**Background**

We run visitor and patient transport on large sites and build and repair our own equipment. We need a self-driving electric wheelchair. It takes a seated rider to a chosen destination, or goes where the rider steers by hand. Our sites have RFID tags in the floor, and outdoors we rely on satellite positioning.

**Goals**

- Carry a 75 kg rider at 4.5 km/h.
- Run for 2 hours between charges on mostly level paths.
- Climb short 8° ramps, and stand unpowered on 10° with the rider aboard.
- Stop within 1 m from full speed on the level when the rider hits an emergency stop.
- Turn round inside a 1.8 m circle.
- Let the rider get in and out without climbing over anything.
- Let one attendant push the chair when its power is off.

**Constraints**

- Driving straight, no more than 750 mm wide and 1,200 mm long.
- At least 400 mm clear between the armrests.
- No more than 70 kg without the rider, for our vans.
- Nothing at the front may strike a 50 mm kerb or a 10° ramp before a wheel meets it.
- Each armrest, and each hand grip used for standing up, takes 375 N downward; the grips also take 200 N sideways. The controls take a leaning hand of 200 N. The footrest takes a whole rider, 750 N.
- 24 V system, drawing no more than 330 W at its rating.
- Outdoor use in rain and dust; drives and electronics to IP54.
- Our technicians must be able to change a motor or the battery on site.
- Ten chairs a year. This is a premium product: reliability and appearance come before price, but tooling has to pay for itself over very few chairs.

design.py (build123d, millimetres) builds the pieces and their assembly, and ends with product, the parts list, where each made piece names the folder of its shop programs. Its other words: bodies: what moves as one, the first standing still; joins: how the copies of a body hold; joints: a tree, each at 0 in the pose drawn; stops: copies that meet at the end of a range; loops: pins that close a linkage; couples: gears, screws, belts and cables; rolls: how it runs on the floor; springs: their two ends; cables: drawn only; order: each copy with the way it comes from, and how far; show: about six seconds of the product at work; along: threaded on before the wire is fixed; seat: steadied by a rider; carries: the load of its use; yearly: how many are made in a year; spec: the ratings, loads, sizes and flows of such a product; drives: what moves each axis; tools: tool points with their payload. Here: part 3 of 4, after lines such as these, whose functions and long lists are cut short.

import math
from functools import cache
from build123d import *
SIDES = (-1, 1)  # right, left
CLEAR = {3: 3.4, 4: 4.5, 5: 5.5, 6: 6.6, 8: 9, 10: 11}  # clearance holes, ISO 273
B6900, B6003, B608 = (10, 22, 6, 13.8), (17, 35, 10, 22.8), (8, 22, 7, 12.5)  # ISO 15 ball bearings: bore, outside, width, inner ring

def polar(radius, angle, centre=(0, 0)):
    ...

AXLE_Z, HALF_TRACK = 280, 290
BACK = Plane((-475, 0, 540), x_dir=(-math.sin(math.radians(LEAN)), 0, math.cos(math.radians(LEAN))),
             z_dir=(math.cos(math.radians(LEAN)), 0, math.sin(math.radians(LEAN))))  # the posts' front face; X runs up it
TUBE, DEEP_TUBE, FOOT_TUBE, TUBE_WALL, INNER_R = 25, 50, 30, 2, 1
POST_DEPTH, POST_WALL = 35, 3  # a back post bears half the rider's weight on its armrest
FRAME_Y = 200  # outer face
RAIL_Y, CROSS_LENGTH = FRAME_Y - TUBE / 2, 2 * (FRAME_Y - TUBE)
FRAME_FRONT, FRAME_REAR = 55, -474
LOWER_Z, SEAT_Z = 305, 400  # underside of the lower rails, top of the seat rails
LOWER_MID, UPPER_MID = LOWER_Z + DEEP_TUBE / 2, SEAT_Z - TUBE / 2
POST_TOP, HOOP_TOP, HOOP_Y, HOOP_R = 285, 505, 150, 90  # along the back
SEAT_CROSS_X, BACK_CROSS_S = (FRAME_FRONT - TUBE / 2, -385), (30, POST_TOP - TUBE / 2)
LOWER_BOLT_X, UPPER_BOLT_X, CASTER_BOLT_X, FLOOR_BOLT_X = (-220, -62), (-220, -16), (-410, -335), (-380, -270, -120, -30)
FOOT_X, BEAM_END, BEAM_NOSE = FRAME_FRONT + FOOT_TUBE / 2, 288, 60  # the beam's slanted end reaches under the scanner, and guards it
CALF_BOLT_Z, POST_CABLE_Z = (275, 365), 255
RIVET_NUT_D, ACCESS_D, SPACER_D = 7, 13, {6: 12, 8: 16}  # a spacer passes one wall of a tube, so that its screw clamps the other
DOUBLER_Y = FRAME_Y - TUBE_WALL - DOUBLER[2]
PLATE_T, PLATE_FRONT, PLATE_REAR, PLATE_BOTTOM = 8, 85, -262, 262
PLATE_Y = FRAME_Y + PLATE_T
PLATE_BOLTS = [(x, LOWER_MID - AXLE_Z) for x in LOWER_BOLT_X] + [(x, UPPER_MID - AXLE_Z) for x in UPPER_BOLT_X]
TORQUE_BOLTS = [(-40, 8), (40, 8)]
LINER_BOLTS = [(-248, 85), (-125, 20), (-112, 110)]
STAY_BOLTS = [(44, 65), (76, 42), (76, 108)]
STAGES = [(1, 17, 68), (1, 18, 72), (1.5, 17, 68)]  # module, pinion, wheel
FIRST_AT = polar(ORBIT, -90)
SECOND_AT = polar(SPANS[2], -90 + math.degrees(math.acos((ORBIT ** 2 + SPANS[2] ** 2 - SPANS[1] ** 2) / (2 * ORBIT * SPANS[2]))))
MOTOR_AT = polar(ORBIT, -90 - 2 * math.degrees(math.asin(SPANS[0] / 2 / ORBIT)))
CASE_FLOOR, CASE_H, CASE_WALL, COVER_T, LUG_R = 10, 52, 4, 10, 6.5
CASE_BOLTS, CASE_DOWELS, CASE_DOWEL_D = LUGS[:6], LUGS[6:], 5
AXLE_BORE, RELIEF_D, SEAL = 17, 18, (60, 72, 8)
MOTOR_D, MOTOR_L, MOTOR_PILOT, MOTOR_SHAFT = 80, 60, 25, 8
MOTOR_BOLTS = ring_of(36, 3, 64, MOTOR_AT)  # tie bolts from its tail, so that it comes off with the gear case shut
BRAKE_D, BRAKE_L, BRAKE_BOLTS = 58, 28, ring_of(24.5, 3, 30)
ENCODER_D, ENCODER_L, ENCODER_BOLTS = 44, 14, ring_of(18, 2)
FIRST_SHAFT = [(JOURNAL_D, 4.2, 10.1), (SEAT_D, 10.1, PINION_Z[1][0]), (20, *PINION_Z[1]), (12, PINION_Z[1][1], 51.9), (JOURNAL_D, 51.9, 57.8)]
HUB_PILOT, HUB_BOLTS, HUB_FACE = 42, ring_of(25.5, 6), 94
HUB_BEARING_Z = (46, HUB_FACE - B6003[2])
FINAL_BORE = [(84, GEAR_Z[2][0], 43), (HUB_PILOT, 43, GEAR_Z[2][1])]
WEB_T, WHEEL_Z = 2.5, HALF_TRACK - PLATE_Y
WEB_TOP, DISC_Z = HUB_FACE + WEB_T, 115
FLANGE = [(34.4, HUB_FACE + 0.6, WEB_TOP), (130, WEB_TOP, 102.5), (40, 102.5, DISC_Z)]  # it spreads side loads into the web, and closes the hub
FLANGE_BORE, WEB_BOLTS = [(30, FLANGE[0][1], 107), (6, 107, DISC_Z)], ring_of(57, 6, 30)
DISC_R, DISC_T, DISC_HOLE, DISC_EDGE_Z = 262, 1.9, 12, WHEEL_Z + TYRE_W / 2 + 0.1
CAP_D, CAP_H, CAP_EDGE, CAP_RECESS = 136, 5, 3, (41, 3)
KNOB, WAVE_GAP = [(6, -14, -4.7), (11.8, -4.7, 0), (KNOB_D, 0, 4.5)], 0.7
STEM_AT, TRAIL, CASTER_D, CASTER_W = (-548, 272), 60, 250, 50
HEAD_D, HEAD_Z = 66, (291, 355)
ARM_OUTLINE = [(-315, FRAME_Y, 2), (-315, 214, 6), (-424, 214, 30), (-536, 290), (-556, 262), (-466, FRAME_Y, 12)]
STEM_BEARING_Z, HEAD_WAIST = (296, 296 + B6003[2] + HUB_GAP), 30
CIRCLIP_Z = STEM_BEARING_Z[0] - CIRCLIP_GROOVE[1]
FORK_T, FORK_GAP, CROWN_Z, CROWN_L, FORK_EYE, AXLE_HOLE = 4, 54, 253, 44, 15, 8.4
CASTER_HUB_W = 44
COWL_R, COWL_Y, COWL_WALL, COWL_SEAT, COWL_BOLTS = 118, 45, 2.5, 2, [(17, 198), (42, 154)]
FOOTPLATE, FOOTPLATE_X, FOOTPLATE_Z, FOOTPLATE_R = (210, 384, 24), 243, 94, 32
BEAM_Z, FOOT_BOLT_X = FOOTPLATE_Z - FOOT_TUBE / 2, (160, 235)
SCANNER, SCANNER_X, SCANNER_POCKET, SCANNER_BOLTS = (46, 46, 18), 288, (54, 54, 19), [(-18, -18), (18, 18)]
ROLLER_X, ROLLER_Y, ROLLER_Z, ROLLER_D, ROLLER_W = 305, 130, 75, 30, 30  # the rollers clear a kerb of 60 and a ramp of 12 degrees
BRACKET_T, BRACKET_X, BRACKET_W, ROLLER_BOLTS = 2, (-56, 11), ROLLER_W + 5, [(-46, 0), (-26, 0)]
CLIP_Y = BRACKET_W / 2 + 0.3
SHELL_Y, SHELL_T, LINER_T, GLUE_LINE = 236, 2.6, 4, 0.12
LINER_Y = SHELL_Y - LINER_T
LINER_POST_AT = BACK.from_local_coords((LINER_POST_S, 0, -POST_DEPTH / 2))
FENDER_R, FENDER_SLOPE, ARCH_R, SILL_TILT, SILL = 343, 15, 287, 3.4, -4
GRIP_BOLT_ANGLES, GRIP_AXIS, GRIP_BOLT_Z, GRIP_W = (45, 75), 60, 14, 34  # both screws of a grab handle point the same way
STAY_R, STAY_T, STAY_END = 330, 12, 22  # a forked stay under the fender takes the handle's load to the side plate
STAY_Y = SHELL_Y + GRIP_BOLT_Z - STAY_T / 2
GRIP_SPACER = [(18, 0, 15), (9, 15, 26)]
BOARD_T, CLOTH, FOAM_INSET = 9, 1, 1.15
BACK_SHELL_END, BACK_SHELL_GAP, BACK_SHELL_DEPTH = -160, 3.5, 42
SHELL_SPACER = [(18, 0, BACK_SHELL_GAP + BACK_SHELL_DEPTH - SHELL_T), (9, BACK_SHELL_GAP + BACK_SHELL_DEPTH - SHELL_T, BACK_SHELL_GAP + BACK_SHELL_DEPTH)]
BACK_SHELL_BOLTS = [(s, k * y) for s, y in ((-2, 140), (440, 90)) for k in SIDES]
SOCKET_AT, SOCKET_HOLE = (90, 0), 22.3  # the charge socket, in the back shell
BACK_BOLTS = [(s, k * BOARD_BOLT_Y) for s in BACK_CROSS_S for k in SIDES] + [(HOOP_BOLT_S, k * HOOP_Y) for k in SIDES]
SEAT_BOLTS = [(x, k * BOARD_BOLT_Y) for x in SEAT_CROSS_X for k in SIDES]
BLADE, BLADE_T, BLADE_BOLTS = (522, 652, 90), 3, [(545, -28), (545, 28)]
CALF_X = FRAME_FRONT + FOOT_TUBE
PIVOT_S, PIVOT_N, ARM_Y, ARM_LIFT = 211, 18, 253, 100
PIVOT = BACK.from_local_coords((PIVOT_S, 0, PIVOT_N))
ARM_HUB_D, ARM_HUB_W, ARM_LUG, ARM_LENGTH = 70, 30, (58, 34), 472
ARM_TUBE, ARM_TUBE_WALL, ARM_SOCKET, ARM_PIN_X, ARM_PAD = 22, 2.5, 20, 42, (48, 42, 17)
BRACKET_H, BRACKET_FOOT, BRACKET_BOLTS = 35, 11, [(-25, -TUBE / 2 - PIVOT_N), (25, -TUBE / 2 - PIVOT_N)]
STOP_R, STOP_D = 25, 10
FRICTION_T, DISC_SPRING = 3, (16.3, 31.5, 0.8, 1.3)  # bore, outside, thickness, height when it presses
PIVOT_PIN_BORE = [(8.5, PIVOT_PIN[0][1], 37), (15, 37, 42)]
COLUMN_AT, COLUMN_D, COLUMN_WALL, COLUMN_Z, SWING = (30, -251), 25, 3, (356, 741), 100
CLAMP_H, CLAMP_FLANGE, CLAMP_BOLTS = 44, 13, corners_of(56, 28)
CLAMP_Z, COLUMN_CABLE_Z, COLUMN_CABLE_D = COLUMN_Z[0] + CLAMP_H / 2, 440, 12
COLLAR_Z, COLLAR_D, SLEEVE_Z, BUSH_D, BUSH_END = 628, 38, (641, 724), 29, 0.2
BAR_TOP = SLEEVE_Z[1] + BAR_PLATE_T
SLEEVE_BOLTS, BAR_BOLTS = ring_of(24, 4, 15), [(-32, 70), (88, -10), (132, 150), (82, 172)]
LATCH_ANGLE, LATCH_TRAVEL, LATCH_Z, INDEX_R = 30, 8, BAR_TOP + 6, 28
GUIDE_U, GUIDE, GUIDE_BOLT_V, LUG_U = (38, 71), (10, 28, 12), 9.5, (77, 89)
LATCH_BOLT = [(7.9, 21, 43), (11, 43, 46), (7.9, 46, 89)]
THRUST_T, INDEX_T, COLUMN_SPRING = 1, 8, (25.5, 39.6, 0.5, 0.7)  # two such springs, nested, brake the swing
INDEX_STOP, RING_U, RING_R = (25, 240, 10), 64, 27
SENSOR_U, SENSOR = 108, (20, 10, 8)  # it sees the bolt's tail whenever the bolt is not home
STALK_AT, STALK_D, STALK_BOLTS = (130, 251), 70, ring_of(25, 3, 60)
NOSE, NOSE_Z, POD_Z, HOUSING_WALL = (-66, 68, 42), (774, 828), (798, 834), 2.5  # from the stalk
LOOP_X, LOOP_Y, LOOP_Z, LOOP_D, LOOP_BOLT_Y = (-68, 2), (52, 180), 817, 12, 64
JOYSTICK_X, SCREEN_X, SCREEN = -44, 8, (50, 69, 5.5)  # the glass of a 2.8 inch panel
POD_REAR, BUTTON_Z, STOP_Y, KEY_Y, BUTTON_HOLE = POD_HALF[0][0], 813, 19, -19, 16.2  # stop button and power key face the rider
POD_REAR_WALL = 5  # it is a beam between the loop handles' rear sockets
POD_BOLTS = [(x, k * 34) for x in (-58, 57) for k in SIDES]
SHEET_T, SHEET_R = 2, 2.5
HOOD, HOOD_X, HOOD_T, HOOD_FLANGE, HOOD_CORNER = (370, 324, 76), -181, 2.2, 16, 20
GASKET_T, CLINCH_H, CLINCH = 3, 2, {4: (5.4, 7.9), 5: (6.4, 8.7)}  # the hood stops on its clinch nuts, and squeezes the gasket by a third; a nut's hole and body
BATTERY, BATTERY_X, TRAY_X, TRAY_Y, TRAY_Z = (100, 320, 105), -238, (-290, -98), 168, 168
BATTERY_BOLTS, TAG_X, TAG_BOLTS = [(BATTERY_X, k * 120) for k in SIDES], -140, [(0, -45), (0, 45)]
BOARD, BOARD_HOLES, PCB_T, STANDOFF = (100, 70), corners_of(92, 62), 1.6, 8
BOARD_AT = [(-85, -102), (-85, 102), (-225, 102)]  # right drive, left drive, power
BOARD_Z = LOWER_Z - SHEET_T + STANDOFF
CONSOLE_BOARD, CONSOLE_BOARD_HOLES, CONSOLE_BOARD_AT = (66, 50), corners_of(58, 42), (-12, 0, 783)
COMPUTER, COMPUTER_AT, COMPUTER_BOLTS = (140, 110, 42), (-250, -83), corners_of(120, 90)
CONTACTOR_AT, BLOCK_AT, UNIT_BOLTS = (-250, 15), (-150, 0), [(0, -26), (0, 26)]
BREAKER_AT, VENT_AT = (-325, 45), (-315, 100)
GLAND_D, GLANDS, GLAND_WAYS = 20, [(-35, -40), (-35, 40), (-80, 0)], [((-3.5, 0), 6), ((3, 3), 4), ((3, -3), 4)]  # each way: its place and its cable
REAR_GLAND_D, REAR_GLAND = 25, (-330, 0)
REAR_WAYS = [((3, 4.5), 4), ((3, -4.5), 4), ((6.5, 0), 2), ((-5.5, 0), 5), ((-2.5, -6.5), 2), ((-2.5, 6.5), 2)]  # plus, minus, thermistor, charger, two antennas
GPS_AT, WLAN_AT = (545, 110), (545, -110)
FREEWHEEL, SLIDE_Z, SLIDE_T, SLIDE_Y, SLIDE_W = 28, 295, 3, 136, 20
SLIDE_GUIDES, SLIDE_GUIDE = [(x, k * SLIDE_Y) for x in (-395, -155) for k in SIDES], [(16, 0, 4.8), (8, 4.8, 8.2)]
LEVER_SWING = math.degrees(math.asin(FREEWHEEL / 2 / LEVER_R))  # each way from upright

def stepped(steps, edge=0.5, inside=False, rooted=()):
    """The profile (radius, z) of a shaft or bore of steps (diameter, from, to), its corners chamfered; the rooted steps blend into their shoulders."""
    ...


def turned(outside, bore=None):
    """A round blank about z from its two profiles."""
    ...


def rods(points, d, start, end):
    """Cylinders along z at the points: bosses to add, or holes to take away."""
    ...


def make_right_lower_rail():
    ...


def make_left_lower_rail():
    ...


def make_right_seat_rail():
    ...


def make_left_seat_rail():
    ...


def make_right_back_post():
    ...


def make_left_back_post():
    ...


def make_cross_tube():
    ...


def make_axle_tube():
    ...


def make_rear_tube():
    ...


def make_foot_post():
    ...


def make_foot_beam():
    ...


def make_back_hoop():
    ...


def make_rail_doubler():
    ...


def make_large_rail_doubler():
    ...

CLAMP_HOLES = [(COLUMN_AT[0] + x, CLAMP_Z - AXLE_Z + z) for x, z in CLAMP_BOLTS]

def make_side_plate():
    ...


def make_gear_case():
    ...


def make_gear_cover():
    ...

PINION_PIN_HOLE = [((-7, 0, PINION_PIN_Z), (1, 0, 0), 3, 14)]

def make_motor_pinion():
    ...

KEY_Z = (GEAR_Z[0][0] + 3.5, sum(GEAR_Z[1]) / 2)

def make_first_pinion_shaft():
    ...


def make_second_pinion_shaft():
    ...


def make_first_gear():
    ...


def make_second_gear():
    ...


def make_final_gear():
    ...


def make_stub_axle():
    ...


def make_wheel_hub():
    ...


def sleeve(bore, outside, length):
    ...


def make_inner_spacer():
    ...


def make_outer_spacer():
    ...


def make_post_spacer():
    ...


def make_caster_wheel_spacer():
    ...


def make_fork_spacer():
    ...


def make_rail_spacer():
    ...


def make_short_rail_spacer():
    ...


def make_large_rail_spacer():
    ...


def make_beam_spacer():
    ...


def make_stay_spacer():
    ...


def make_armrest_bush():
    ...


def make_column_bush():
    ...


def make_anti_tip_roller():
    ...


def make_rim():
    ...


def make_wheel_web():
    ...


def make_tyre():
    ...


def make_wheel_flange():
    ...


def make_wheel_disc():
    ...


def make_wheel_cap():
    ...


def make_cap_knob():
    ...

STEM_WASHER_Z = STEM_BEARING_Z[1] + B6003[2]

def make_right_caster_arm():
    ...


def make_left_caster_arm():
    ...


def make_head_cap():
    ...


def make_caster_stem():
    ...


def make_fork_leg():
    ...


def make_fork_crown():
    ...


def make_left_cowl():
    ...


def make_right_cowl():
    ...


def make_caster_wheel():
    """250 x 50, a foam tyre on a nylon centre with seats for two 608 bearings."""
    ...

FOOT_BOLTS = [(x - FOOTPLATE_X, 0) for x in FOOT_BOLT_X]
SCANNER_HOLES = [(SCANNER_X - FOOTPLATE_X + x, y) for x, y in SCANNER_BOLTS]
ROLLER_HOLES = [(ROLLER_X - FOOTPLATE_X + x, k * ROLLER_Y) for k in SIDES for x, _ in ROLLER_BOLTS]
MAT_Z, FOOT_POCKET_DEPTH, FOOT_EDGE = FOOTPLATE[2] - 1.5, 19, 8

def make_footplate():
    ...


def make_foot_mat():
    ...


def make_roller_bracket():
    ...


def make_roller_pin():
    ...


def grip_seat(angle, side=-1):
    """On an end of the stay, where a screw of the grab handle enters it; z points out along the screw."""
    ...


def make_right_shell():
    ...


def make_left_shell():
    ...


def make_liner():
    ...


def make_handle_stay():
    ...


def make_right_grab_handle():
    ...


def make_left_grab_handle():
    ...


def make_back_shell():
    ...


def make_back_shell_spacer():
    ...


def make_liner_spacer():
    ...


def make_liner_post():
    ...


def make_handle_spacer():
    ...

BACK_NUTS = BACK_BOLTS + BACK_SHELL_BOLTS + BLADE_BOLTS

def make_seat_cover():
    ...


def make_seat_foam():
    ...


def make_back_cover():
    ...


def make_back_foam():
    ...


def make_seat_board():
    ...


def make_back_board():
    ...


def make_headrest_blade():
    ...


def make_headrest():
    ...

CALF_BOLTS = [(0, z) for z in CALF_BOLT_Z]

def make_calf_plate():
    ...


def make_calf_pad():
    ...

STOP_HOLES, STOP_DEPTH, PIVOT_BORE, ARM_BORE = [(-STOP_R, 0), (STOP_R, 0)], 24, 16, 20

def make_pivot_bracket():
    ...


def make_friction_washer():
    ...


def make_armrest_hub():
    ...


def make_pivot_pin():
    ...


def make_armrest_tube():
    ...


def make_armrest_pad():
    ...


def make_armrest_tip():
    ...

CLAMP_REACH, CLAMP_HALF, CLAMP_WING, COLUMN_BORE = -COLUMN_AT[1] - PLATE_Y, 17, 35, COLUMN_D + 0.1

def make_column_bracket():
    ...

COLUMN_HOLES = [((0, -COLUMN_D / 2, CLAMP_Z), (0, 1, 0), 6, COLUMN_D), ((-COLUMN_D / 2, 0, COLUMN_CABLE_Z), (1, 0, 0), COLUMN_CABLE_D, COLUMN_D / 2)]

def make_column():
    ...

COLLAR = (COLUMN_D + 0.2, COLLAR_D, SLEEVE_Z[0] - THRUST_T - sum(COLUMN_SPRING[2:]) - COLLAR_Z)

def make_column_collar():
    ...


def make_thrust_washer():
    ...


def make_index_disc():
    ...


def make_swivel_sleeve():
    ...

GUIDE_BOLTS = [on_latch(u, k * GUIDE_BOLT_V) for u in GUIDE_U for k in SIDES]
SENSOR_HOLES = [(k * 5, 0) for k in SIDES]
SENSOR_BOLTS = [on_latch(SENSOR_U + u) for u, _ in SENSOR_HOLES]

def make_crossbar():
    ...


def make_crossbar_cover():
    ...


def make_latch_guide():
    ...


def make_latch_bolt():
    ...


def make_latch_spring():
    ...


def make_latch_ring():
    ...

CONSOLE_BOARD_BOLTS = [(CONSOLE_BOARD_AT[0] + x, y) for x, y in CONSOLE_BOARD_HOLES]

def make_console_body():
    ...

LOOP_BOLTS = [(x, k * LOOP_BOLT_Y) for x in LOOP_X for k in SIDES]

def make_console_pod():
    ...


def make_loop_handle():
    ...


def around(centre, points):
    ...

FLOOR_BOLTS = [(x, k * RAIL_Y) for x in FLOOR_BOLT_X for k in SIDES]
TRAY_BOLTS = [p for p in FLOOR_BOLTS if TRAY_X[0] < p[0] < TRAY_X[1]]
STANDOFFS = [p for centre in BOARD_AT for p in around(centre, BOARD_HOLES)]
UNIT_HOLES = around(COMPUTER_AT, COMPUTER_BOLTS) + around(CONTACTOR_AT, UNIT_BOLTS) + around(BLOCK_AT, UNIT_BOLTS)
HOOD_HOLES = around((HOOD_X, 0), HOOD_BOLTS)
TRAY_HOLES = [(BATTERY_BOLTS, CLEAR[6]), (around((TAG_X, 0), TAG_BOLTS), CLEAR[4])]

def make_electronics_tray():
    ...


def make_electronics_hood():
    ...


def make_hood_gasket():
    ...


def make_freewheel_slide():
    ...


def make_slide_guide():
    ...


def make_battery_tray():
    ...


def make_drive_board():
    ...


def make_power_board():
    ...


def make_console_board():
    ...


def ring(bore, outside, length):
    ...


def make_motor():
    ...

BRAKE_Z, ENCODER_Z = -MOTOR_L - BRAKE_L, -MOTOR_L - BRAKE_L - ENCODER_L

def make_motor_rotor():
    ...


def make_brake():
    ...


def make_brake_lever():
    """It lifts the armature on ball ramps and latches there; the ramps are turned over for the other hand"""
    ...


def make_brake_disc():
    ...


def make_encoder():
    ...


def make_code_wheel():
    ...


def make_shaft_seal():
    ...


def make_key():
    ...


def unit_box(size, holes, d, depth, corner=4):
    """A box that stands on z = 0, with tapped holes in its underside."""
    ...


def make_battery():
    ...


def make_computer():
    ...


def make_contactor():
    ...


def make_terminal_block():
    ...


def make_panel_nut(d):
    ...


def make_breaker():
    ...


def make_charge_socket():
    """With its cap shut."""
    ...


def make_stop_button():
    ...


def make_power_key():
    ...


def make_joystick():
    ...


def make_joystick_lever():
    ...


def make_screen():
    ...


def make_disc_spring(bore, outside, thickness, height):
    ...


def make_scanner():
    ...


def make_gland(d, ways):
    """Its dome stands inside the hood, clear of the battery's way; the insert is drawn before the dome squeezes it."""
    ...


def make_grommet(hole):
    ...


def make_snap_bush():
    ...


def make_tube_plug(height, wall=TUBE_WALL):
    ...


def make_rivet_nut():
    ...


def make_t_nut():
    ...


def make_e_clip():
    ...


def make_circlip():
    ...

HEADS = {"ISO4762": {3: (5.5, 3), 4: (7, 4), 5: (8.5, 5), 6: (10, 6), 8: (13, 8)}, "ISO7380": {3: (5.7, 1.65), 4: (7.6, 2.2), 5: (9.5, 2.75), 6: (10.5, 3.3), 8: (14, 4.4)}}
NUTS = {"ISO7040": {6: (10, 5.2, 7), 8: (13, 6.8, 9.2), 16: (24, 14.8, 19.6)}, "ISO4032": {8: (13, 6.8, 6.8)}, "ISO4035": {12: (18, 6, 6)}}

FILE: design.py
WASHERS, WIDE_WASHERS = {4: (4.3, 9, 0.8), 6: (6.4, 12, 1.6), 12: (13, 24, 2.5), 16: (17, 30, 3)}, {5: (5.3, 15, 1.2), 8: (8.4, 24, 2)}


def make_screw(standard, d, length):
    shank = [(0.39 * d, -length), (d / 2, 0.11 * d - length)]
    if standard == "ISO10642":
        head, top = [(d / 2, -0.62 * d), (1.12 * d, 0)], 0
    else:
        across, top = HEADS[standard][d]
        crown = [(across / 2, 0.9 * top), (0.45 * across, top)] if standard == "ISO4762" else [(across / 2, 0.15 * top), (0.42 * across, 0.55 * top), (0.22 * across, top)]
        head = [(d / 2, 0), (across / 2, 0)] + crown
    with BuildPart() as screw:
        add(turned(shank + head))
        with BuildSketch(Plane.XY.offset(top)):
            RegularPolygon((0.4 if standard == "ISO4762" else 0.31) * d, 6, major_radius=False)
        extrude(amount=-0.42 * d, mode=Mode.SUBTRACT)
    return screw.part


def make_nut(standard, d):
    flats, height, overall = NUTS[standard][d]
    with BuildPart() as nut:
        with BuildSketch():
            RegularPolygon(flats / 2, 6, major_radius=False)
        extrude(amount=height)
        add(rods([(0, 0)], 0.9 * flats, 0, overall))
        add(rods([(0, 0)], d, 0, overall), mode=Mode.SUBTRACT)
    return nut.part


def make_spring_pin(d, length):
    with BuildPart() as pin:
        add(turned(stepped([(d + 0.04, 0, length)], d / 10), [(0.3 * d, 0), (0.3 * d, length)]))
        Box(d, d / 10, length, align=(Align.MIN, Align.CENTER, Align.MIN), mode=Mode.SUBTRACT)
    return pin.part


@cache
def standard_part(name):
    """A catalogue part by its name, such as ISO4762 M5x16."""
    standard, size = name.split()
    d, length = [float(n) for n in size.lstrip("M").split("x") + [0]][:2]
    if standard in NUTS:
        return make_nut(standard, d)
    if standard == "ISO7089":
        return ring(*WASHERS[d])
    if standard == "ISO7093":
        return ring(*WIDE_WASHERS[d])
    if standard == "DIN137":
        return ring(*WASHERS[d][:2], 0.5)
    if standard == "ISO8752":
        return make_spring_pin(d, length)
    if standard in ("ISO2338", "ISO8734"):
        return turned(stepped([(d, 0, length)], d / 10))
    if standard == "ISO4026":
        return turned(stepped([(d, -length, 0)], 0.6))
    if standard == "INSERT":
        return turned([(d / 2 + 0.5, -length), (d / 2 + 0.5, 0)], [(d / 2, -length), (d / 2, 0)])
    if standard == "CLINCH":
        hole, body = CLINCH[d]
        return turned([(hole / 2, -0.9), (hole / 2, 0), (body / 2, 0), (body / 2, CLINCH_H)], [(d / 2, -0.9), (d / 2, CLINCH_H)])
    if standard == "STANDOFF":
        return ring(d, d + 1.2, length)
    return make_screw(standard, d, length)


@cache
def inner_ring(bearing):
    return sleeve(bearing[0], bearing[3], bearing[2])


@cache
def outer_ring(bearing):
    return sleeve(bearing[3] + 0.4, bearing[1], bearing[2])


# ---------------------------------------------------------------- places

UP, DOWN, FORE, AFT, LEFT, RIGHT = (0, 0, 1), (0, 0, -1), (1, 0, 0), (-1, 0, 0), (0, 1, 0), (0, -1, 0)
FLIP = Rot(180, 0, 0)
ON_BACK, CONSOLE = BACK.location, Pos(*COLUMN_AT, 0)
LATCH, HEAD = CONSOLE * Rot(0, 0, LATCH_ANGLE), CONSOLE * Pos(*STALK_AT, 0)
CALF = Plane((CALF_X, 0, 0), x_dir=LEFT, z_dir=FORE).location
FOOT, SEAT = Pos(FOOTPLATE_X, 0, FOOTPLATE_Z), Pos(0, 0, SEAT_Z)
REAR_FACE = ON_BACK * FLIP
BOARDS = [Pos(*centre, BOARD_Z) * Rot(0, 0, 180 * (centre[1] < 0)) for centre in BOARD_AT]


def at(point, way):
    """At a point, with z along a direction."""
    return Plane(point, z_dir=way).location


def side_on(y, x=0, z=AXLE_Z):
    """A flat piece that looks to the right, whichever side it stands on."""
    return Plane((x, y, z), x_dir=FORE, z_dir=RIGHT).location


def outward(side, y, x=0, z=AXLE_Z):
    """z outward, y up: the left copy is the right one turned half round."""
    return Plane((x, side * y, z), x_dir=(-side, 0, 0), z_dir=(0, side, 0)).location


def drives(*places):
    return [outward(side, PLATE_Y) * place for side in SIDES for place in places]


def casters(*places):
    return [Pos(STEM_AT[0], side * STEM_AT[1], 0) * place for side in SIDES for place in places]


def pivot_frame(side):
    return Plane((PIVOT.X, side * FRAME_Y, PIVOT.Z), x_dir=BACK.x_dir * side, z_dir=(0, side, 0)).location


def pivots(z):
    return [pivot_frame(side) * Pos(0, 0, z) for side in SIDES]


def arms(place=Pos()):
    return [side_on(side * ARM_Y, PIVOT.X, PIVOT.Z) * place for side in SIDES]


def tube_end(place, way=FORE):
    return place * Plane((0, 0, 0), x_dir=LEFT, z_dir=way).location


def level(points, z, turn=Pos()):
    return [Pos(x, y, z) * turn for x, y in points]


def within(frame, places):
    return [frame * place for place in places]


def axle_line(*ys):
    """On a caster wheel's axle: each z points outward from the wheel's middle."""
    return [at((TRAIL, y, CASTER_D / 2), LEFT if y > 0 else RIGHT) for y in ys]


def meshing(centre, teeth, mate_centre, mate_teeth, mate_turn):
    """How far a gear is turned so that its teeth stand in its mate's gaps."""
    line = math.degrees(math.atan2(centre[1] - mate_centre[1], centre[0] - mate_centre[0]))
    return line + 180 - (180 - (line - mate_turn) * mate_teeth) / teeth


SECOND_TURN = meshing(SECOND_AT, STAGES[2][1], (0, 0), STAGES[2][2], 0)
FIRST_TURN = meshing(FIRST_AT, STAGES[1][1], SECOND_AT, STAGES[1][2], SECOND_TURN)
MOTOR_TURN = meshing(MOTOR_AT, STAGES[0][1], FIRST_AT, STAGES[0][2], FIRST_TURN)
SECOND, FIRST, ROTOR = (Pos(*centre, 0) * Rot(0, 0, turn) for centre, turn in ((SECOND_AT, SECOND_TURN), (FIRST_AT, FIRST_TURN), (MOTOR_AT, MOTOR_TURN)))
SHAFT_BEARINGS = drives(*[Pos(*centre, z) for centre in (FIRST_AT, SECOND_AT) for z in (FIRST_SHAFT[0][2] - B6900[2], FIRST_SHAFT[-1][1])])
HUB_BEARINGS = drives(*[Pos(0, 0, z) for z in HUB_BEARING_Z])
STEM_BEARINGS = casters(*[Pos(0, 0, z) for z in STEM_BEARING_Z])
BEARING_SPACERS = [bearing * Pos(0, 0, B6003[2]) for pair in zip(HUB_BEARINGS[::2], STEM_BEARINGS[::2]) for bearing in pair]  # for a hub, then for a stem
CASTER_BEARINGS = casters(*axle_line(B608[2] - CASTER_HUB_W / 2, CASTER_HUB_W / 2 - B608[2]))
SHELLS = [outward(side, SHELL_Y) for side in SIDES]
LINER_POSTS = [outward(side, FRAME_Y, LINER_POST_AT.X, LINER_POST_AT.Z) for side in SIDES]
GRIP_SEATS = [shell * grip_seat(a, side) for side, shell in zip(SIDES, SHELLS) for a in GRIP_BOLT_ANGLES]
LEVERS = [outward(side, PLATE_Y) * Pos(*MOTOR_AT, BRAKE_Z) * Rot(0, 0, side * LEVER_SWING) for side in SIDES]
ROLLERS = [at((ROLLER_X, side * ROLLER_Y, ROLLER_Z), LEFT) for side in SIDES]
GUIDE_SEATS, ON_HOOD = level(SLIDE_GUIDES, LOWER_Z - SHEET_T, FLIP), LOWER_Z + CLINCH_H + HOOD_T
SOCKET, BUTTONS = REAR_FACE * Pos(*SOCKET_AT, BACK_SHELL_GAP + BACK_SHELL_DEPTH), [HEAD * at((POD_REAR, y, BUTTON_Z), AFT) for y in (STOP_Y, KEY_Y)]
CAP_Z = DISC_Z + DISC_T

# Screws, nuts, pins and washers: the catalogue name, and where each copy lies
HARDWARE = {
    "Plate screw": ("ISO4762 M6x45", [outward(k, PLATE_Y, x, AXLE_Z + z) for k in SIDES for x, z in PLATE_BOLTS]),
    "Plate nut": ("ISO7040 M6", [outward(k, FRAME_Y - TUBE, x, AXLE_Z + z) * FLIP for k in SIDES for x, z in PLATE_BOLTS]),
    "Torque screw, thread lock": ("ISO4762 M6x16", drives(*level(TORQUE_BOLTS, -PLATE_T, FLIP))),
    "Axle washer": ("ISO7089 M16", drives(Pos(0, 0, -PLATE_T) * FLIP)),
    "Axle nut": ("ISO7040 M16", drives(Pos(0, 0, -PLATE_T - WASHERS[16][2]) * FLIP)),
    "Motor screw, thread lock": ("ISO4762 M4x70", drives(*level(MOTOR_BOLTS, -MOTOR_L, FLIP))),
    "Pinion pin": ("ISO8752 3x14", drives(ROTOR * at(*PINION_PIN_HOLE[0][:2]))),
    "Brake screw, thread lock": ("ISO4762 M3x30", drives(*level(around(MOTOR_AT, BRAKE_BOLTS), BRAKE_Z + 3, FLIP))),
    "Encoder screw": ("ISO4762 M3x20", drives(*level(around(MOTOR_AT, ENCODER_BOLTS), ENCODER_Z, FLIP))),
    "Case dowel": ("ISO2338 5x16", drives(*level(CASE_DOWELS, CASE_H - 9))),
    "Cover screw, thread lock": ("ISO4762 M5x20", drives(*level(CASE_BOLTS, CASE_H + COVER_T))),
    "Gear screw, thread lock": ("ISO4762 M5x16", drives(*level(HUB_BOLTS, FINAL_BORE[1][1], FLIP))),
    "Hub washer": ("ISO7089 M12", drives(Pos(0, 0, HUB_FACE))),
    "Hub nut, thread lock": ("ISO4035 M12", drives(Pos(0, 0, HUB_FACE + WASHERS[12][2]))),
    "Wheel screw, thread lock": ("ISO4762 M5x20", drives(*level(HUB_BOLTS, FLANGE[1][2]))),
    "Web screw, thread lock": ("ISO7380 M5x8", drives(*level(WEB_BOLTS, HUB_FACE, FLIP))),
    "Knob wave washer": ("DIN137 M12", drives(Pos(0, 0, CAP_Z + CAP_RECESS[1]))),
    "Caster arm screw": ("ISO4762 M8x50", [outward(k, ARM_OUTLINE[1][1], x, LOWER_MID) for k in SIDES for x in CASTER_BOLT_X]),
    "Caster arm nut": ("ISO7040 M8", [outward(k, FRAME_Y - TUBE, x, LOWER_MID) * FLIP for k in SIDES for x in CASTER_BOLT_X]),
    "Stem washer": ("ISO7089 M12", casters(Pos(0, 0, STEM_WASHER_Z))),
    "Stem nut, thread lock": ("ISO4035 M12", casters(Pos(0, 0, STEM_WASHER_Z + WASHERS[12][2]))),
    "Crown nut, thread lock": ("ISO4035 M12", casters(Pos(0, 0, CROWN_Z) * FLIP)),
    "Caster axle bolt": ("ISO4762 M8x70", casters(*axle_line(-FORK_GAP / 2 - FORK_T))),
    "Caster axle nut, thread lock": ("ISO4032 M8", casters(*axle_line(FORK_GAP / 2 + FORK_T))),
    "Cowl screw, thread lock": ("ISO7380 M4x6", casters(*[at((x, k * (FORK_GAP / 2 + FORK_T + COWL_SEAT), z), (0, k, 0)) for k in SIDES for x, z in COWL_BOLTS])),
    "Footplate washer": ("ISO7093 M8", within(FOOT, level(FOOT_BOLTS, -FOOT_TUBE, FLIP))),
    "Footplate screw, thread lock": ("ISO7380 M8x50", within(FOOT, level(FOOT_BOLTS, -FOOT_TUBE - WIDE_WASHERS[8][2], FLIP))),
    "Roller screw, thread lock": ("ISO7380 M6x12", within(FOOT, level(ROLLER_HOLES, -BRACKET_T, FLIP))),
    "Scanner screw": ("ISO10642 M3x10", within(FOOT, level(SCANNER_HOLES, MAT_Z))),
    "Calf screw, thread lock": ("ISO7380 M5x12", within(CALF, level(CALF_BOLTS, SHEET_T))),
    "Tray screw, thread lock": ("ISO7380 M5x12", [Pos(*p, LOWER_Z - SHEET_T * (1 + (p in TRAY_BOLTS))) * FLIP for p in FLOOR_BOLTS]),
    "Standoff": ("STANDOFF M3x8", level(STANDOFFS, LOWER_Z - SHEET_T)),
    "Board screw": ("ISO7380 M3x6", level(STANDOFFS, BOARD_Z + PCB_T)),
    "Unit screw, thread lock": ("ISO7380 M4x8", level(UNIT_HOLES, LOWER_Z - SHEET_T, FLIP)),
    "Hood nut": ("CLINCH M4", level(HOOD_HOLES, LOWER_Z)),
    "Hood washer": ("ISO7089 M4", level(HOOD_HOLES, ON_HOOD)),
    "Hood screw, nylon patch": ("ISO7380 M4x8", level(HOOD_HOLES, ON_HOOD + WASHERS[4][2])),
    "Slide nut": ("CLINCH M5", level(SLIDE_GUIDES, LOWER_Z)),
    "Slide washer": ("ISO7093 M5", [seat * Pos(0, 0, SLIDE_GUIDE[1][2]) for seat in GUIDE_SEATS]),
    "Slide screw, thread lock": ("ISO7380 M5x16", [seat * Pos(0, 0, SLIDE_GUIDE[1][2] + WIDE_WASHERS[5][2]) for seat in GUIDE_SEATS]),
    "Tag reader screw": ("ISO7380 M4x8", level(TRAY_HOLES[1][0], TRAY_Z + SHEET_T)),
    "Battery screw": ("ISO7380 M6x12", level(BATTERY_BOLTS, TRAY_Z, FLIP)),
    "Seat screw, thread lock": ("ISO7380 M6x12", level(SEAT_BOLTS, SEAT_Z - TUBE_WALL, FLIP)),
    "Back screw, thread lock": ("ISO7380 M6x12", within(REAR_FACE, level(BACK_BOLTS, TUBE_WALL))),
    "Blade screw, thread lock": ("ISO7380 M6x12", within(REAR_FACE, level(BLADE_BOLTS, BLADE_T))),

    "Back shell washer": ("ISO7089 M6", within(REAR_FACE, level(BACK_SHELL_BOLTS, SHELL_SPACER[1][2]))),
    "Back shell screw": ("ISO7380 M6x60", within(REAR_FACE, level(BACK_SHELL_BOLTS, SHELL_SPACER[1][2] + WASHERS[6][2]))),
    "Liner washer": ("ISO7093 M5", [outward(k, SHELL_Y, x, AXLE_Z + z) for k in SIDES for x, z in LINER_BOLTS]),
    "Liner screw": ("ISO7380 M5x35", [outward(k, SHELL_Y + WIDE_WASHERS[5][2], x, AXLE_Z + z) for k in SIDES for x, z in LINER_BOLTS]),
    "Liner post screw, thread lock": ("ISO7380 M6x12", [post * Pos(0, 0, -POST_WALL) * FLIP for post in LINER_POSTS]),
    "Stay screw, thread lock": ("ISO4762 M6x55", [outward(k, STAY_Y + STAY_T, x, AXLE_Z + z) for k in SIDES for x, z in STAY_BOLTS]),
    "Handle washer": ("ISO7089 M6", [seat * Pos(0, 0, GRIP_SPACER[1][2]) for seat in GRIP_SEATS]),
    "Handle screw, thread lock": ("ISO7380 M6x40", [seat * Pos(0, 0, GRIP_SPACER[1][2] + WASHERS[6][2]) for seat in GRIP_SEATS]),
    "Bracket screw, thread lock": ("ISO4762 M8x35", [frame * place for frame in pivots(-TUBE) for place in level(BRACKET_BOLTS, 0, FLIP)]),
    "Armrest stop pin": ("ISO8734 10x40", [pivot_frame(k) * Pos(-k * STOP_R, 0, BRACKET_H - STOP_DEPTH) for k in SIDES]),
    "Pivot screw, thread lock": ("ISO7380 M8x70", pivots(BRACKET_H + PIVOT_PIN_BORE[1][1])),
    "Armrest pin": ("ISO8752 6x30", arms(Pos(ARM_PIN_X, 0, -ARM_HUB_W / 2))),
    "Column bracket screw, thread lock": ("ISO4762 M6x20", [outward(-1, PLATE_Y + CLAMP_FLANGE, x, AXLE_Z + z) for x, z in CLAMP_HOLES]),
    "Column pin": ("ISO8752 6x36", [CONSOLE * at((0, -CLAMP_HALF, CLAMP_Z), LEFT)]),
    "Collar screw, thread lock": ("ISO4026 M6x6", [CONSOLE * at((*polar(COLUMN_D / 2 + 6, a), COLLAR_Z + COLLAR[2] / 2), (*polar(1, a), 0)) for a in (0, 120)]),
    "Sleeve screw, thread lock": ("ISO10642 M5x16", within(CONSOLE, level(SLEEVE_BOLTS, BAR_TOP))),
    "Swivel stop pin": ("ISO2338 10x18", [CONSOLE * Pos(*polar(*INDEX_STOP[:2]), SLEEVE_Z[1])]),
    "Guide screw, thread lock": ("ISO4762 M4x20", within(CONSOLE, level(GUIDE_BOLTS, BAR_TOP + GUIDE[2]))),
    "Latch pin": ("ISO8752 3x14", [LATCH * Pos(sum(LUG_U) / 2, 0, LATCH_Z - 7)]),
    "Sensor screw": ("ISO4762 M3x16", within(CONSOLE, level(SENSOR_BOLTS, BAR_TOP + SENSOR[2]))),
    "Crossbar insert": ("INSERT M4x6", within(CONSOLE, level(BAR_BOLTS, BAR_TOP, FLIP))),
    "Crossbar screw": ("ISO7380 M4x16", within(CONSOLE, level(BAR_BOLTS, SLEEVE_Z[1], FLIP))),
    "Stalk insert": ("INSERT M5x8", within(HEAD, level(STALK_BOLTS, BAR_TOP, FLIP))),
    "Stalk screw": ("ISO7380 M5x16", within(HEAD, level(STALK_BOLTS, SLEEVE_Z[1], FLIP))),
    "Console board insert": ("INSERT M3x5", within(HEAD, level(CONSOLE_BOARD_BOLTS, CONSOLE_BOARD_AT[2]))),
    "Console board screw": ("ISO7380 M3x6", within(HEAD, level(CONSOLE_BOARD_BOLTS, CONSOLE_BOARD_AT[2] + PCB_T))),
    "Pod insert": ("INSERT M4x6", within(HEAD, level(POD_BOLTS, NOSE_Z[1]))),
    "Pod screw": ("ISO7380 M4x8", within(HEAD, level(POD_BOLTS, NOSE_Z[1] + 3))),
    "Loop screw": ("ISO7380 M4x12", within(HEAD, level(LOOP_BOLTS, LOOP_Z - 10, FLIP))),
}


def hardware(name):
    catalogue, places = HARDWARE[name]
    return copies(standard_part(catalogue), places)


def copies(shape, places):
    return [place * shape for place in places]


if __name__ == "__main__":
    assembly = Compound(children=[
        # frame
        Pos(0, -RAIL_Y, LOWER_MID) * make_right_lower_rail(),  # Right lower rail-1
        Pos(0, RAIL_Y, LOWER_MID) * make_left_lower_rail(),  # Left lower rail-1
        Pos(0, -RAIL_Y, UPPER_MID) * make_right_seat_rail(),  # Right seat rail-1
        Pos(0, RAIL_Y, UPPER_MID) * make_left_seat_rail(),  # Left seat rail-1
        ON_BACK * Pos(0, RAIL_Y, -POST_DEPTH / 2) * make_right_back_post(),  # Right back post-1
        ON_BACK * Pos(0, -RAIL_Y, -POST_DEPTH / 2) * make_left_back_post(),  # Left back post-1
        *copies(make_cross_tube(), [Pos(x, 0, UPPER_MID) for x in SEAT_CROSS_X] + [ON_BACK * Pos(s, 0, -TUBE / 2) for s in BACK_CROSS_S]),  # Cross tube
        Pos(SEAT_CROSS_X[0], 0, LOWER_Z + TUBE / 2) * make_axle_tube(),  # Axle tube-1
        Pos(FRAME_REAR + TUBE / 2, 0, LOWER_MID) * make_rear_tube(),  # Rear tube-1
        Pos(FOOT_X, 0, 0) * make_foot_post(),  # Foot post-1
        Pos(FOOT_X, 0, BEAM_Z) * make_foot_beam(),  # Foot beam-1
        ON_BACK * Pos(0, 0, -TUBE / 2) * make_back_hoop(),  # Back hoop-1
        *copies(make_side_plate(), [side_on(-FRAME_Y), side_on(PLATE_Y)]),  # Side plate
        *copies(make_rivet_nut(), level(FLOOR_BOLTS, LOWER_Z) + within(CALF, level(CALF_BOLTS, 0, FLIP))),  # Rivet nut
        *copies(make_rail_doubler(), [outward(k, DOUBLER_Y, x, LOWER_MID) for k in SIDES for x in LOWER_BOLT_X]),  # Rail doubler
        *copies(make_large_rail_doubler(), [outward(k, DOUBLER_Y, x, LOWER_MID) for k in SIDES for x in CASTER_BOLT_X]),  # Large rail doubler
        *copies(make_rail_spacer(), [outward(k, FRAME_Y - TUBE, x, UPPER_MID) for k in SIDES for x in UPPER_BOLT_X]),  # Rail spacer
        *copies(make_short_rail_spacer(), [outward(k, FRAME_Y - TUBE, x, LOWER_MID) for k in SIDES for x in LOWER_BOLT_X]),  # Short rail spacer
        *copies(make_large_rail_spacer(), [outward(k, FRAME_Y - TUBE, x, LOWER_MID) for k in SIDES for x in CASTER_BOLT_X]),  # Large rail spacer
        *copies(make_post_spacer(), [frame * place for frame in pivots(-TUBE) for place in level(BRACKET_BOLTS, 0)]),  # Post spacer
        *copies(make_beam_spacer(), within(FOOT, level(FOOT_BOLTS, -FOOT_TUBE))),  # Beam spacer
        *copies(make_tube_plug(TUBE), [tube_end(Pos(FRAME_FRONT, k * RAIL_Y, UPPER_MID)) for k in SIDES]),  # Tube plug
        *copies(make_tube_plug(POST_DEPTH, POST_WALL), [tube_end(ON_BACK * Pos(POST_TOP, -k * RAIL_Y, -POST_DEPTH / 2)) for k in SIDES]),  # Post plug
        *copies(make_tube_plug(DEEP_TUBE), [tube_end(Pos(x, k * RAIL_Y, LOWER_MID), way) for k in SIDES for x, way in ((FRAME_FRONT, FORE), (FRAME_REAR, AFT))]),  # Rail plug
        # hub drives
        *copies(make_gear_case(), drives(Pos())),  # Gear case
        *copies(make_gear_cover(), drives(Pos(0, 0, CASE_H))),  # Gear cover
        *copies(make_shaft_seal(), drives(Pos(0, 0, CASE_H + COVER_T - SEAL[2]))),  # Shaft seal
        *copies(make_motor(), drives(Pos(*MOTOR_AT, 0))),  # Motor
        *copies(make_motor_rotor(), drives(ROTOR)),  # Motor rotor
        *copies(make_brake(), drives(Pos(*MOTOR_AT, BRAKE_Z))),  # Brake
        *copies(make_brake_disc(), drives(Pos(*MOTOR_AT, BRAKE_Z + 19.5))),  # Brake disc
        *copies(make_brake_lever(), LEVERS),  # Brake lever
        *copies(make_encoder(), drives(Pos(*MOTOR_AT, ENCODER_Z))),  # Encoder
        *copies(make_code_wheel(), drives(Pos(*MOTOR_AT, ENCODER_Z + 4))),  # Encoder wheel
        *copies(make_motor_pinion(), drives(ROTOR)),  # Motor pinion
        *copies(make_first_pinion_shaft(), drives(FIRST)),  # First pinion shaft
        *copies(make_first_gear(), drives(FIRST)),  # First gear
        *copies(make_second_pinion_shaft(), drives(SECOND)),  # Second pinion shaft
        *copies(make_second_gear(), drives(SECOND)),  # Second gear
        *copies(make_key(), drives(FIRST * Pos(0, 0, KEY_Z[0]), SECOND * Pos(0, 0, KEY_Z[1]))),  # Key
        *copies(inner_ring(B6900), SHAFT_BEARINGS),  # Shaft bearing inner
        *copies(outer_ring(B6900), SHAFT_BEARINGS),  # Shaft bearing outer
        *copies(make_final_gear(), drives(Pos())),  # Final gear
        *copies(make_stub_axle(), drives(Pos())),  # Stub axle
        *copies(make_wheel_hub(), drives(Pos())),  # Wheel hub
        *copies(inner_ring(B6003), HUB_BEARINGS),  # Hub bearing inner
        *copies(outer_ring(B6003), HUB_BEARINGS),  # Hub bearing outer
        *copies(make_inner_spacer(), BEARING_SPACERS),  # Inner spacer
        *copies(make_outer_spacer(), BEARING_SPACERS),  # Outer spacer
        # drive wheels
        *copies(make_wheel_web(), drives(Pos())),  # Wheel web
        *copies(make_rim(), drives(Pos(0, 0, WHEEL_Z))),  # Rim
        *copies(make_tyre(), drives(Pos(0, 0, WHEEL_Z))),  # Tyre
        *copies(make_wheel_flange(), drives(Pos())),  # Wheel flange
        *copies(make_wheel_disc(), drives(Pos())),  # Wheel disc
        *copies(make_wheel_cap(), drives(Pos(0, 0, CAP_Z))),  # Wheel cap
        *copies(make_cap_knob(), drives(Pos(0, 0, CAP_Z + CAP_RECESS[1] + WAVE_GAP))),  # Cap knob
        # casters
        casters(Pos())[0] * make_right_caster_arm(),  # Right caster arm-1
        casters(Pos())[1] * make_left_caster_arm(),  # Left caster arm-1
        *copies(make_head_cap(), casters(Pos(0, 0, HEAD_Z[1]))),  # Head cap
        *copies(inner_ring(B6003), STEM_BEARINGS),  # Stem bearing inner
        *copies(outer_ring(B6003), STEM_BEARINGS),  # Stem bearing outer
        *copies(make_circlip(), casters(Pos(0, 0, CIRCLIP_Z))),  # Stem circlip
        *copies(make_caster_stem(), casters(Pos())),  # Caster stem
        *copies(make_fork_crown(), casters(Pos(0, 0, CROWN_Z))),  # Fork crown
        *copies(make_fork_leg(), casters(side_on(-FORK_GAP / 2, z=0), side_on(FORK_GAP / 2 + FORK_T, z=0))),  # Fork leg
        *copies(make_caster_wheel(), casters(at((TRAIL, 0, CASTER_D / 2), LEFT))),  # Caster wheel
        *copies(inner_ring(B608), CASTER_BEARINGS),  # Caster bearing inner
        *copies(outer_ring(B608), CASTER_BEARINGS),  # Caster bearing outer
        *copies(make_caster_wheel_spacer(), casters(at((TRAIL, B608[2] - CASTER_HUB_W / 2, CASTER_D / 2), LEFT))),  # Caster wheel spacer
        *copies(make_fork_spacer(), casters(*axle_line(-CASTER_HUB_W / 2, CASTER_HUB_W / 2))),  # Fork spacer
        *copies(make_right_cowl(), casters(Pos())),  # Right cowl
        *copies(make_left_cowl(), casters(Pos())),  # Left cowl
        # footplate
        FOOT * make_footplate(),  # Footplate-1
        FOOT * Pos(0, 0, MAT_Z) * make_foot_mat(),  # Foot mat-1
        Pos(SCANNER_X, 0, FOOTPLATE_Z + SCANNER_POCKET[2]) * Rot(180, 0, 90) * make_scanner(),  # Laser scanner-1
        *copies(make_roller_bracket(), [Pos(ROLLER_X, k * ROLLER_Y, FOOTPLATE_Z) for k in SIDES]),  # Roller bracket
        *copies(make_roller_pin(), ROLLERS),  # Roller pin
        *copies(make_anti_tip_roller(), [roller * Pos(0, 0, -ROLLER_W / 2) for roller in ROLLERS]),  # Anti tip roller
        *copies(make_e_clip(), [outward(k, k * side * ROLLER_Y + CLIP_Y + 0.05, ROLLER_X, ROLLER_Z) for side in SIDES for k in SIDES]),  # Roller clip
        # freewheel
        Pos(0, 0, SLIDE_Z) * make_freewheel_slide(),  # Freewheel slide-1
        *copies(make_slide_guide(), GUIDE_SEATS),  # Slide guide
        # electrics
        Pos(0, 0, LOWER_Z - SHEET_T) * make_electronics_tray(),  # Electronics tray-1
        Pos(HOOD_X, 0, LOWER_Z) * make_hood_gasket(),  # Hood gasket-1
        Pos(HOOD_X, 0, LOWER_Z + CLINCH_H) * make_electronics_hood(),  # Electronics hood-1
        Pos(0, 0, TRAY_Z) * make_battery_tray(),  # Battery tray-1
        Pos(BATTERY_X, 0, TRAY_Z + SHEET_T) * make_battery(),  # Battery-1
        *copies(make_drive_board(), BOARDS[:2]),  # Drive board
        BOARDS[2] * make_power_board(),  # Power board-1
        Pos(*COMPUTER_AT, LOWER_Z) * make_computer(),  # Navigation computer-1
        Pos(*CONTACTOR_AT, LOWER_Z) * make_contactor(),  # Contactor-1
        Pos(*BLOCK_AT, LOWER_Z) * make_terminal_block(),  # Terminal block-1
        Pos(*BREAKER_AT, LOWER_Z - SHEET_T) * FLIP * make_breaker(),  # Circuit breaker-1
        Pos(*BREAKER_AT, LOWER_Z - SHEET_T) * FLIP * make_panel_nut(12),  # Breaker nut-1
        SOCKET * make_charge_socket(),  # Charge socket-1
        *copies(make_panel_nut(22), [SOCKET * Pos(0, 0, -SHELL_T) * FLIP, HEAD * Pos(JOYSTICK_X, 0, NOSE_Z[1]) * FLIP]),  # Panel nut
        *copies(make_gland(GLAND_D, GLAND_WAYS), level(GLANDS, LOWER_Z)),  # Cable gland
        *copies(make_panel_nut(GLAND_D), level(GLANDS, LOWER_Z - SHEET_T, FLIP)),  # Gland nut
        Pos(*REAR_GLAND, LOWER_Z) * make_gland(REAR_GLAND_D, REAR_WAYS),  # Rear gland-1
        Pos(*REAR_GLAND, LOWER_Z - SHEET_T) * FLIP * make_panel_nut(REAR_GLAND_D),  # Rear gland nut-1
        Pos(*VENT_AT, LOWER_Z) * turned([(9.5, 0), (9.5, 0.4)]),  # Vent-1
        at((FRAME_FRONT, 0, POST_CABLE_Z), FORE) * make_grommet(ACCESS_D),  # Post grommet-1
        Pos(TAG_X, 0, TRAY_Z) * FLIP * unit_box((80, 110, 18), TAG_BOLTS, 4, 9),  # Tag reader-1
        ON_BACK * Pos(*GPS_AT, 0) * FLIP * unit_box((40, 46, 14), [], 0, 0, 10),  # Satellite antenna-1
        ON_BACK * Pos(*WLAN_AT, 0) * FLIP * unit_box((24, 60, 6), [], 0, 0),  # Wireless antenna-1
        # seat and back
        SEAT * make_seat_board(),  # Seat board-1
        SEAT * make_seat_foam(),  # Seat foam-1
        SEAT * make_seat_cover(),  # Seat cover-1
        ON_BACK * make_back_board(),  # Back board-1
        ON_BACK * make_back_foam(),  # Back foam-1
        ON_BACK * make_back_cover(),  # Back cover-1
        *copies(make_t_nut(), within(SEAT, level(SEAT_BOLTS, BOARD_T)) + within(ON_BACK, level(BACK_NUTS, BOARD_T))),  # T nut
        REAR_FACE * make_headrest_blade(),  # Headrest blade-1
        ON_BACK * make_headrest(),  # Headrest-1
        CALF * make_calf_plate(),  # Calf plate-1
        CALF * Pos(0, 0, SHEET_T) * make_calf_pad(),  # Calf pad-1
        # shells
        REAR_FACE * Pos(0, 0, BACK_SHELL_GAP) * make_back_shell(),  # Back shell-1
        *copies(make_back_shell_spacer(), within(REAR_FACE, level(BACK_SHELL_BOLTS, 0))),  # Back shell spacer
        SHELLS[0] * Rot(0, 0, -SILL_TILT) * make_right_shell(),  # Right shell-1
        SHELLS[1] * Rot(0, 0, SILL_TILT) * make_left_shell(),  # Left shell-1
        *copies(make_liner(), [side_on(-LINER_Y), side_on(SHELL_Y)]),  # Liner
        *copies(make_liner_spacer(), [outward(k, PLATE_Y, x, AXLE_Z + z) for k in SIDES for x, z in LINER_BOLTS]),  # Liner spacer
        *copies(make_liner_post(), LINER_POSTS),  # Liner post
        *copies(make_handle_stay(), [side_on(-STAY_Y), side_on(STAY_Y + STAY_T)]),  # Handle stay
        *copies(make_stay_spacer(), [outward(k, PLATE_Y, x, AXLE_Z + z) for k in SIDES for x, z in STAY_BOLTS]),  # Stay spacer
        *copies(make_handle_spacer(), GRIP_SEATS),  # Handle spacer
        SHELLS[0] * make_right_grab_handle(),  # Right grab handle-1
        SHELLS[1] * make_left_grab_handle(),  # Left grab handle-1
        # armrests
        *copies(make_pivot_bracket(), pivots(0)),  # Pivot bracket
        *copies(make_pivot_pin(), pivots(BRACKET_H)),  # Pivot pin
        *copies(make_friction_washer(), pivots(BRACKET_H)),  # Friction washer
        *copies(make_disc_spring(*DISC_SPRING), pivots(BRACKET_H + FRICTION_T + ARM_HUB_W)),  # Disc spring
        *copies(make_armrest_hub(), arms(Pos(0, 0, -ARM_HUB_W / 2))),  # Armrest hub
        *copies(make_armrest_bush(), arms(Pos(0, 0, -ARM_HUB_W / 2))),  # Armrest bush
        *copies(make_armrest_tube(), arms()),  # Armrest tube
        *copies(make_armrest_pad(), arms()),  # Armrest pad
        *copies(make_armrest_tip(), arms()),  # Armrest tip
        # console
        CONSOLE * Pos(0, 0, COLUMN_Z[0]) * make_column_bracket(),  # Column bracket-1
        CONSOLE * make_column(),  # Column-1
        CONSOLE * Pos(0, 0, COLLAR_Z) * make_column_collar(),  # Column collar-1
        CONSOLE * Pos(0, 0, BAR_TOP + THRUST_T) * make_index_disc(),  # Index disc-1
        *copies(make_thrust_washer(), [CONSOLE * Pos(0, 0, z) for z in (SLEEVE_Z[0] - THRUST_T, BAR_TOP)]),  # Thrust washer
        CONSOLE * make_swivel_sleeve(),  # Swivel sleeve-1
        CONSOLE * Pos(0, 0, SLEEVE_Z[0] + BUSH_END) * make_column_bush(),  # Column bush-1
        *copies(make_disc_spring(*COLUMN_SPRING), [CONSOLE * Pos(0, 0, SLEEVE_Z[0] - THRUST_T - k * COLUMN_SPRING[2]) * FLIP for k in range(2)]),  # Column spring
        CONSOLE * at(*COLUMN_HOLES[1][:2]) * make_snap_bush(),  # Column grommet-1
        CONSOLE * Pos(0, 0, SLEEVE_Z[1]) * make_crossbar(),  # Crossbar-1
        CONSOLE * make_crossbar_cover(),  # Crossbar cover-1
        *copies(make_latch_guide(), [LATCH * Pos(u, 0, BAR_TOP) for u in GUIDE_U]),  # Latch guide
        LATCH * Pos(0, 0, LATCH_Z) * Rot(0, 90, 0) * make_latch_bolt(),  # Latch bolt-1
        LATCH * at((LATCH_BOLT[1][2], 0, LATCH_Z), FORE) * make_latch_spring(),  # Latch spring-1
        LATCH * make_latch_ring(),  # Latch ring-1
        LATCH * Pos(SENSOR_U, 0, BAR_TOP) * unit_box(SENSOR, SENSOR_HOLES, CLEAR[3], SENSOR[2], 1),  # Latch sensor-1
        HEAD * make_console_body(),  # Console body-1
        HEAD * make_console_pod(),  # Console pod-1
        *copies(make_loop_handle(), [HEAD * Pos(sum(LOOP_X) / 2, 0, LOOP_Z) * Rot(0, 0, turn) for turn in (180, 0)]),  # Loop handle
        HEAD * Pos(CONSOLE_BOARD_AT) * make_console_board(),  # Console board-1
        HEAD * Pos(SCREEN_X, 0, NOSE_Z[1]) * make_screen(),  # Screen-1
        HEAD * Pos(JOYSTICK_X, 0, POD_Z[1]) * make_joystick(),  # Joystick-1
        HEAD * Pos(JOYSTICK_X, 0, POD_Z[1]) * make_joystick_lever(),  # Joystick lever-1
        BUTTONS[0] * make_stop_button(),  # Emergency stop button-1
        BUTTONS[0] * Pos(0, 0, -POD_REAR_WALL) * FLIP * make_panel_nut(16),  # Stop button nut-1
        BUTTONS[1] * make_power_key(),  # Power key-1
        BUTTONS[1] * Pos(0, 0, -POD_REAR_WALL) * FLIP * make_panel_nut(16),  # Power key nut-1
        # screws, nuts, pins and washers
        *hardware("Plate screw"),  # Plate screw
        *hardware("Plate nut"),  # Plate nut
        *hardware("Torque screw, thread lock"),  # Torque screw, thread lock
        *hardware("Axle washer"),  # Axle washer
        *hardware("Axle nut"),  # Axle nut
        *hardware("Motor screw, thread lock"),  # Motor screw, thread lock
        *hardware("Pinion pin"),  # Pinion pin
        *hardware("Brake screw, thread lock"),  # Brake screw, thread lock
        *hardware("Encoder screw"),  # Encoder screw
        *hardware("Case dowel"),  # Case dowel
        *hardware("Cover screw, thread lock"),  # Cover screw, thread lock
        *hardware("Gear screw, thread lock"),  # Gear screw, thread lock
        *hardware("Hub washer"),  # Hub washer
        *hardware("Hub nut, thread lock"),  # Hub nut, thread lock
        *hardware("Wheel screw, thread lock"),  # Wheel screw, thread lock
        *hardware("Web screw, thread lock"),  # Web screw, thread lock
        *hardware("Knob wave washer"),  # Knob wave washer
        *hardware("Caster arm screw"),  # Caster arm screw
        *hardware("Caster arm nut"),  # Caster arm nut
        *hardware("Stem washer"),  # Stem washer
        *hardware("Stem nut, thread lock"),  # Stem nut, thread lock
        *hardware("Crown nut, thread lock"),  # Crown nut, thread lock
        *hardware("Caster axle bolt"),  # Caster axle bolt
        *hardware("Caster axle nut, thread lock"),  # Caster axle nut, thread lock
        *hardware("Cowl screw, thread lock"),  # Cowl screw, thread lock
        *hardware("Footplate washer"),  # Footplate washer
        *hardware("Footplate screw, thread lock"),  # Footplate screw, thread lock
        *hardware("Roller screw, thread lock"),  # Roller screw, thread lock
        *hardware("Scanner screw"),  # Scanner screw
        *hardware("Calf screw, thread lock"),  # Calf screw, thread lock
        *hardware("Tray screw, thread lock"),  # Tray screw, thread lock
        *hardware("Standoff"),  # Standoff
        *hardware("Board screw"),  # Board screw
        *hardware("Unit screw, thread lock"),  # Unit screw, thread lock
        *hardware("Hood nut"),  # Hood nut
        *hardware("Hood washer"),  # Hood washer
        *hardware("Hood screw, nylon patch"),  # Hood screw, nylon patch
        *hardware("Slide nut"),  # Slide nut
        *hardware("Slide washer"),  # Slide washer
        *hardware("Slide screw, thread lock"),  # Slide screw, thread lock
        *hardware("Tag reader screw"),  # Tag reader screw
        *hardware("Battery screw"),  # Battery screw
        *hardware("Seat screw, thread lock"),  # Seat screw, thread lock
        *hardware("Back screw, thread lock"),  # Back screw, thread lock
        *hardware("Blade screw, thread lock"),  # Blade screw, thread lock
        *hardware("Back shell washer"),  # Back shell washer
        *hardware("Back shell screw"),  # Back shell screw
        *hardware("Liner washer"),  # Liner washer
        *hardware("Liner screw"),  # Liner screw
        *hardware("Liner post screw, thread lock"),  # Liner post screw, thread lock
        *hardware("Stay screw, thread lock"),  # Stay screw, thread lock
        *hardware("Handle washer"),  # Handle washer
        *hardware("Handle screw, thread lock"),  # Handle screw, thread lock
        *hardware("Bracket screw, thread lock"),  # Bracket screw, thread lock
        *hardware("Armrest stop pin"),  # Armrest stop pin
        *hardware("Pivot screw, thread lock"),  # Pivot screw, thread lock
        *hardware("Armrest pin"),  # Armrest pin
        *hardware("Column bracket screw, thread lock"),  # Column bracket screw, thread lock
        *hardware("Column pin"),  # Column pin
        *hardware("Collar screw, thread lock"),  # Collar screw, thread lock
        *hardware("Sleeve screw, thread lock"),  # Sleeve screw, thread lock
        *hardware("Swivel stop pin"),  # Swivel stop pin
        *hardware("Guide screw, thread lock"),  # Guide screw, thread lock
        *hardware("Latch pin"),  # Latch pin
        *hardware("Sensor screw"),  # Sensor screw
        *hardware("Crossbar insert"),  # Crossbar insert
        *hardware("Crossbar screw"),  # Crossbar screw
        *hardware("Stalk insert"),  # Stalk insert
        *hardware("Stalk screw"),  # Stalk screw
        *hardware("Console board insert"),  # Console board insert
        *hardware("Console board screw"),  # Console board screw
        *hardware("Pod insert"),  # Pod insert
        *hardware("Pod screw"),  # Pod screw
        *hardware("Loop screw"),  # Loop screw
    ])


# ---------------------------------------------------------------- the product

WHITE, ORANGE, DARK, SILVER = "#e6e4da paint", "#c2601e plastic", "#38383c paint", "#b9b8ac paint"
AL, AL_SHEET, GEAR_STEEL, SHAFT_STEEL = "aluminium 6061-T6", "aluminium 5052-H32", "case-hardening steel 16MnCr5", "alloy steel 42CrMo4"
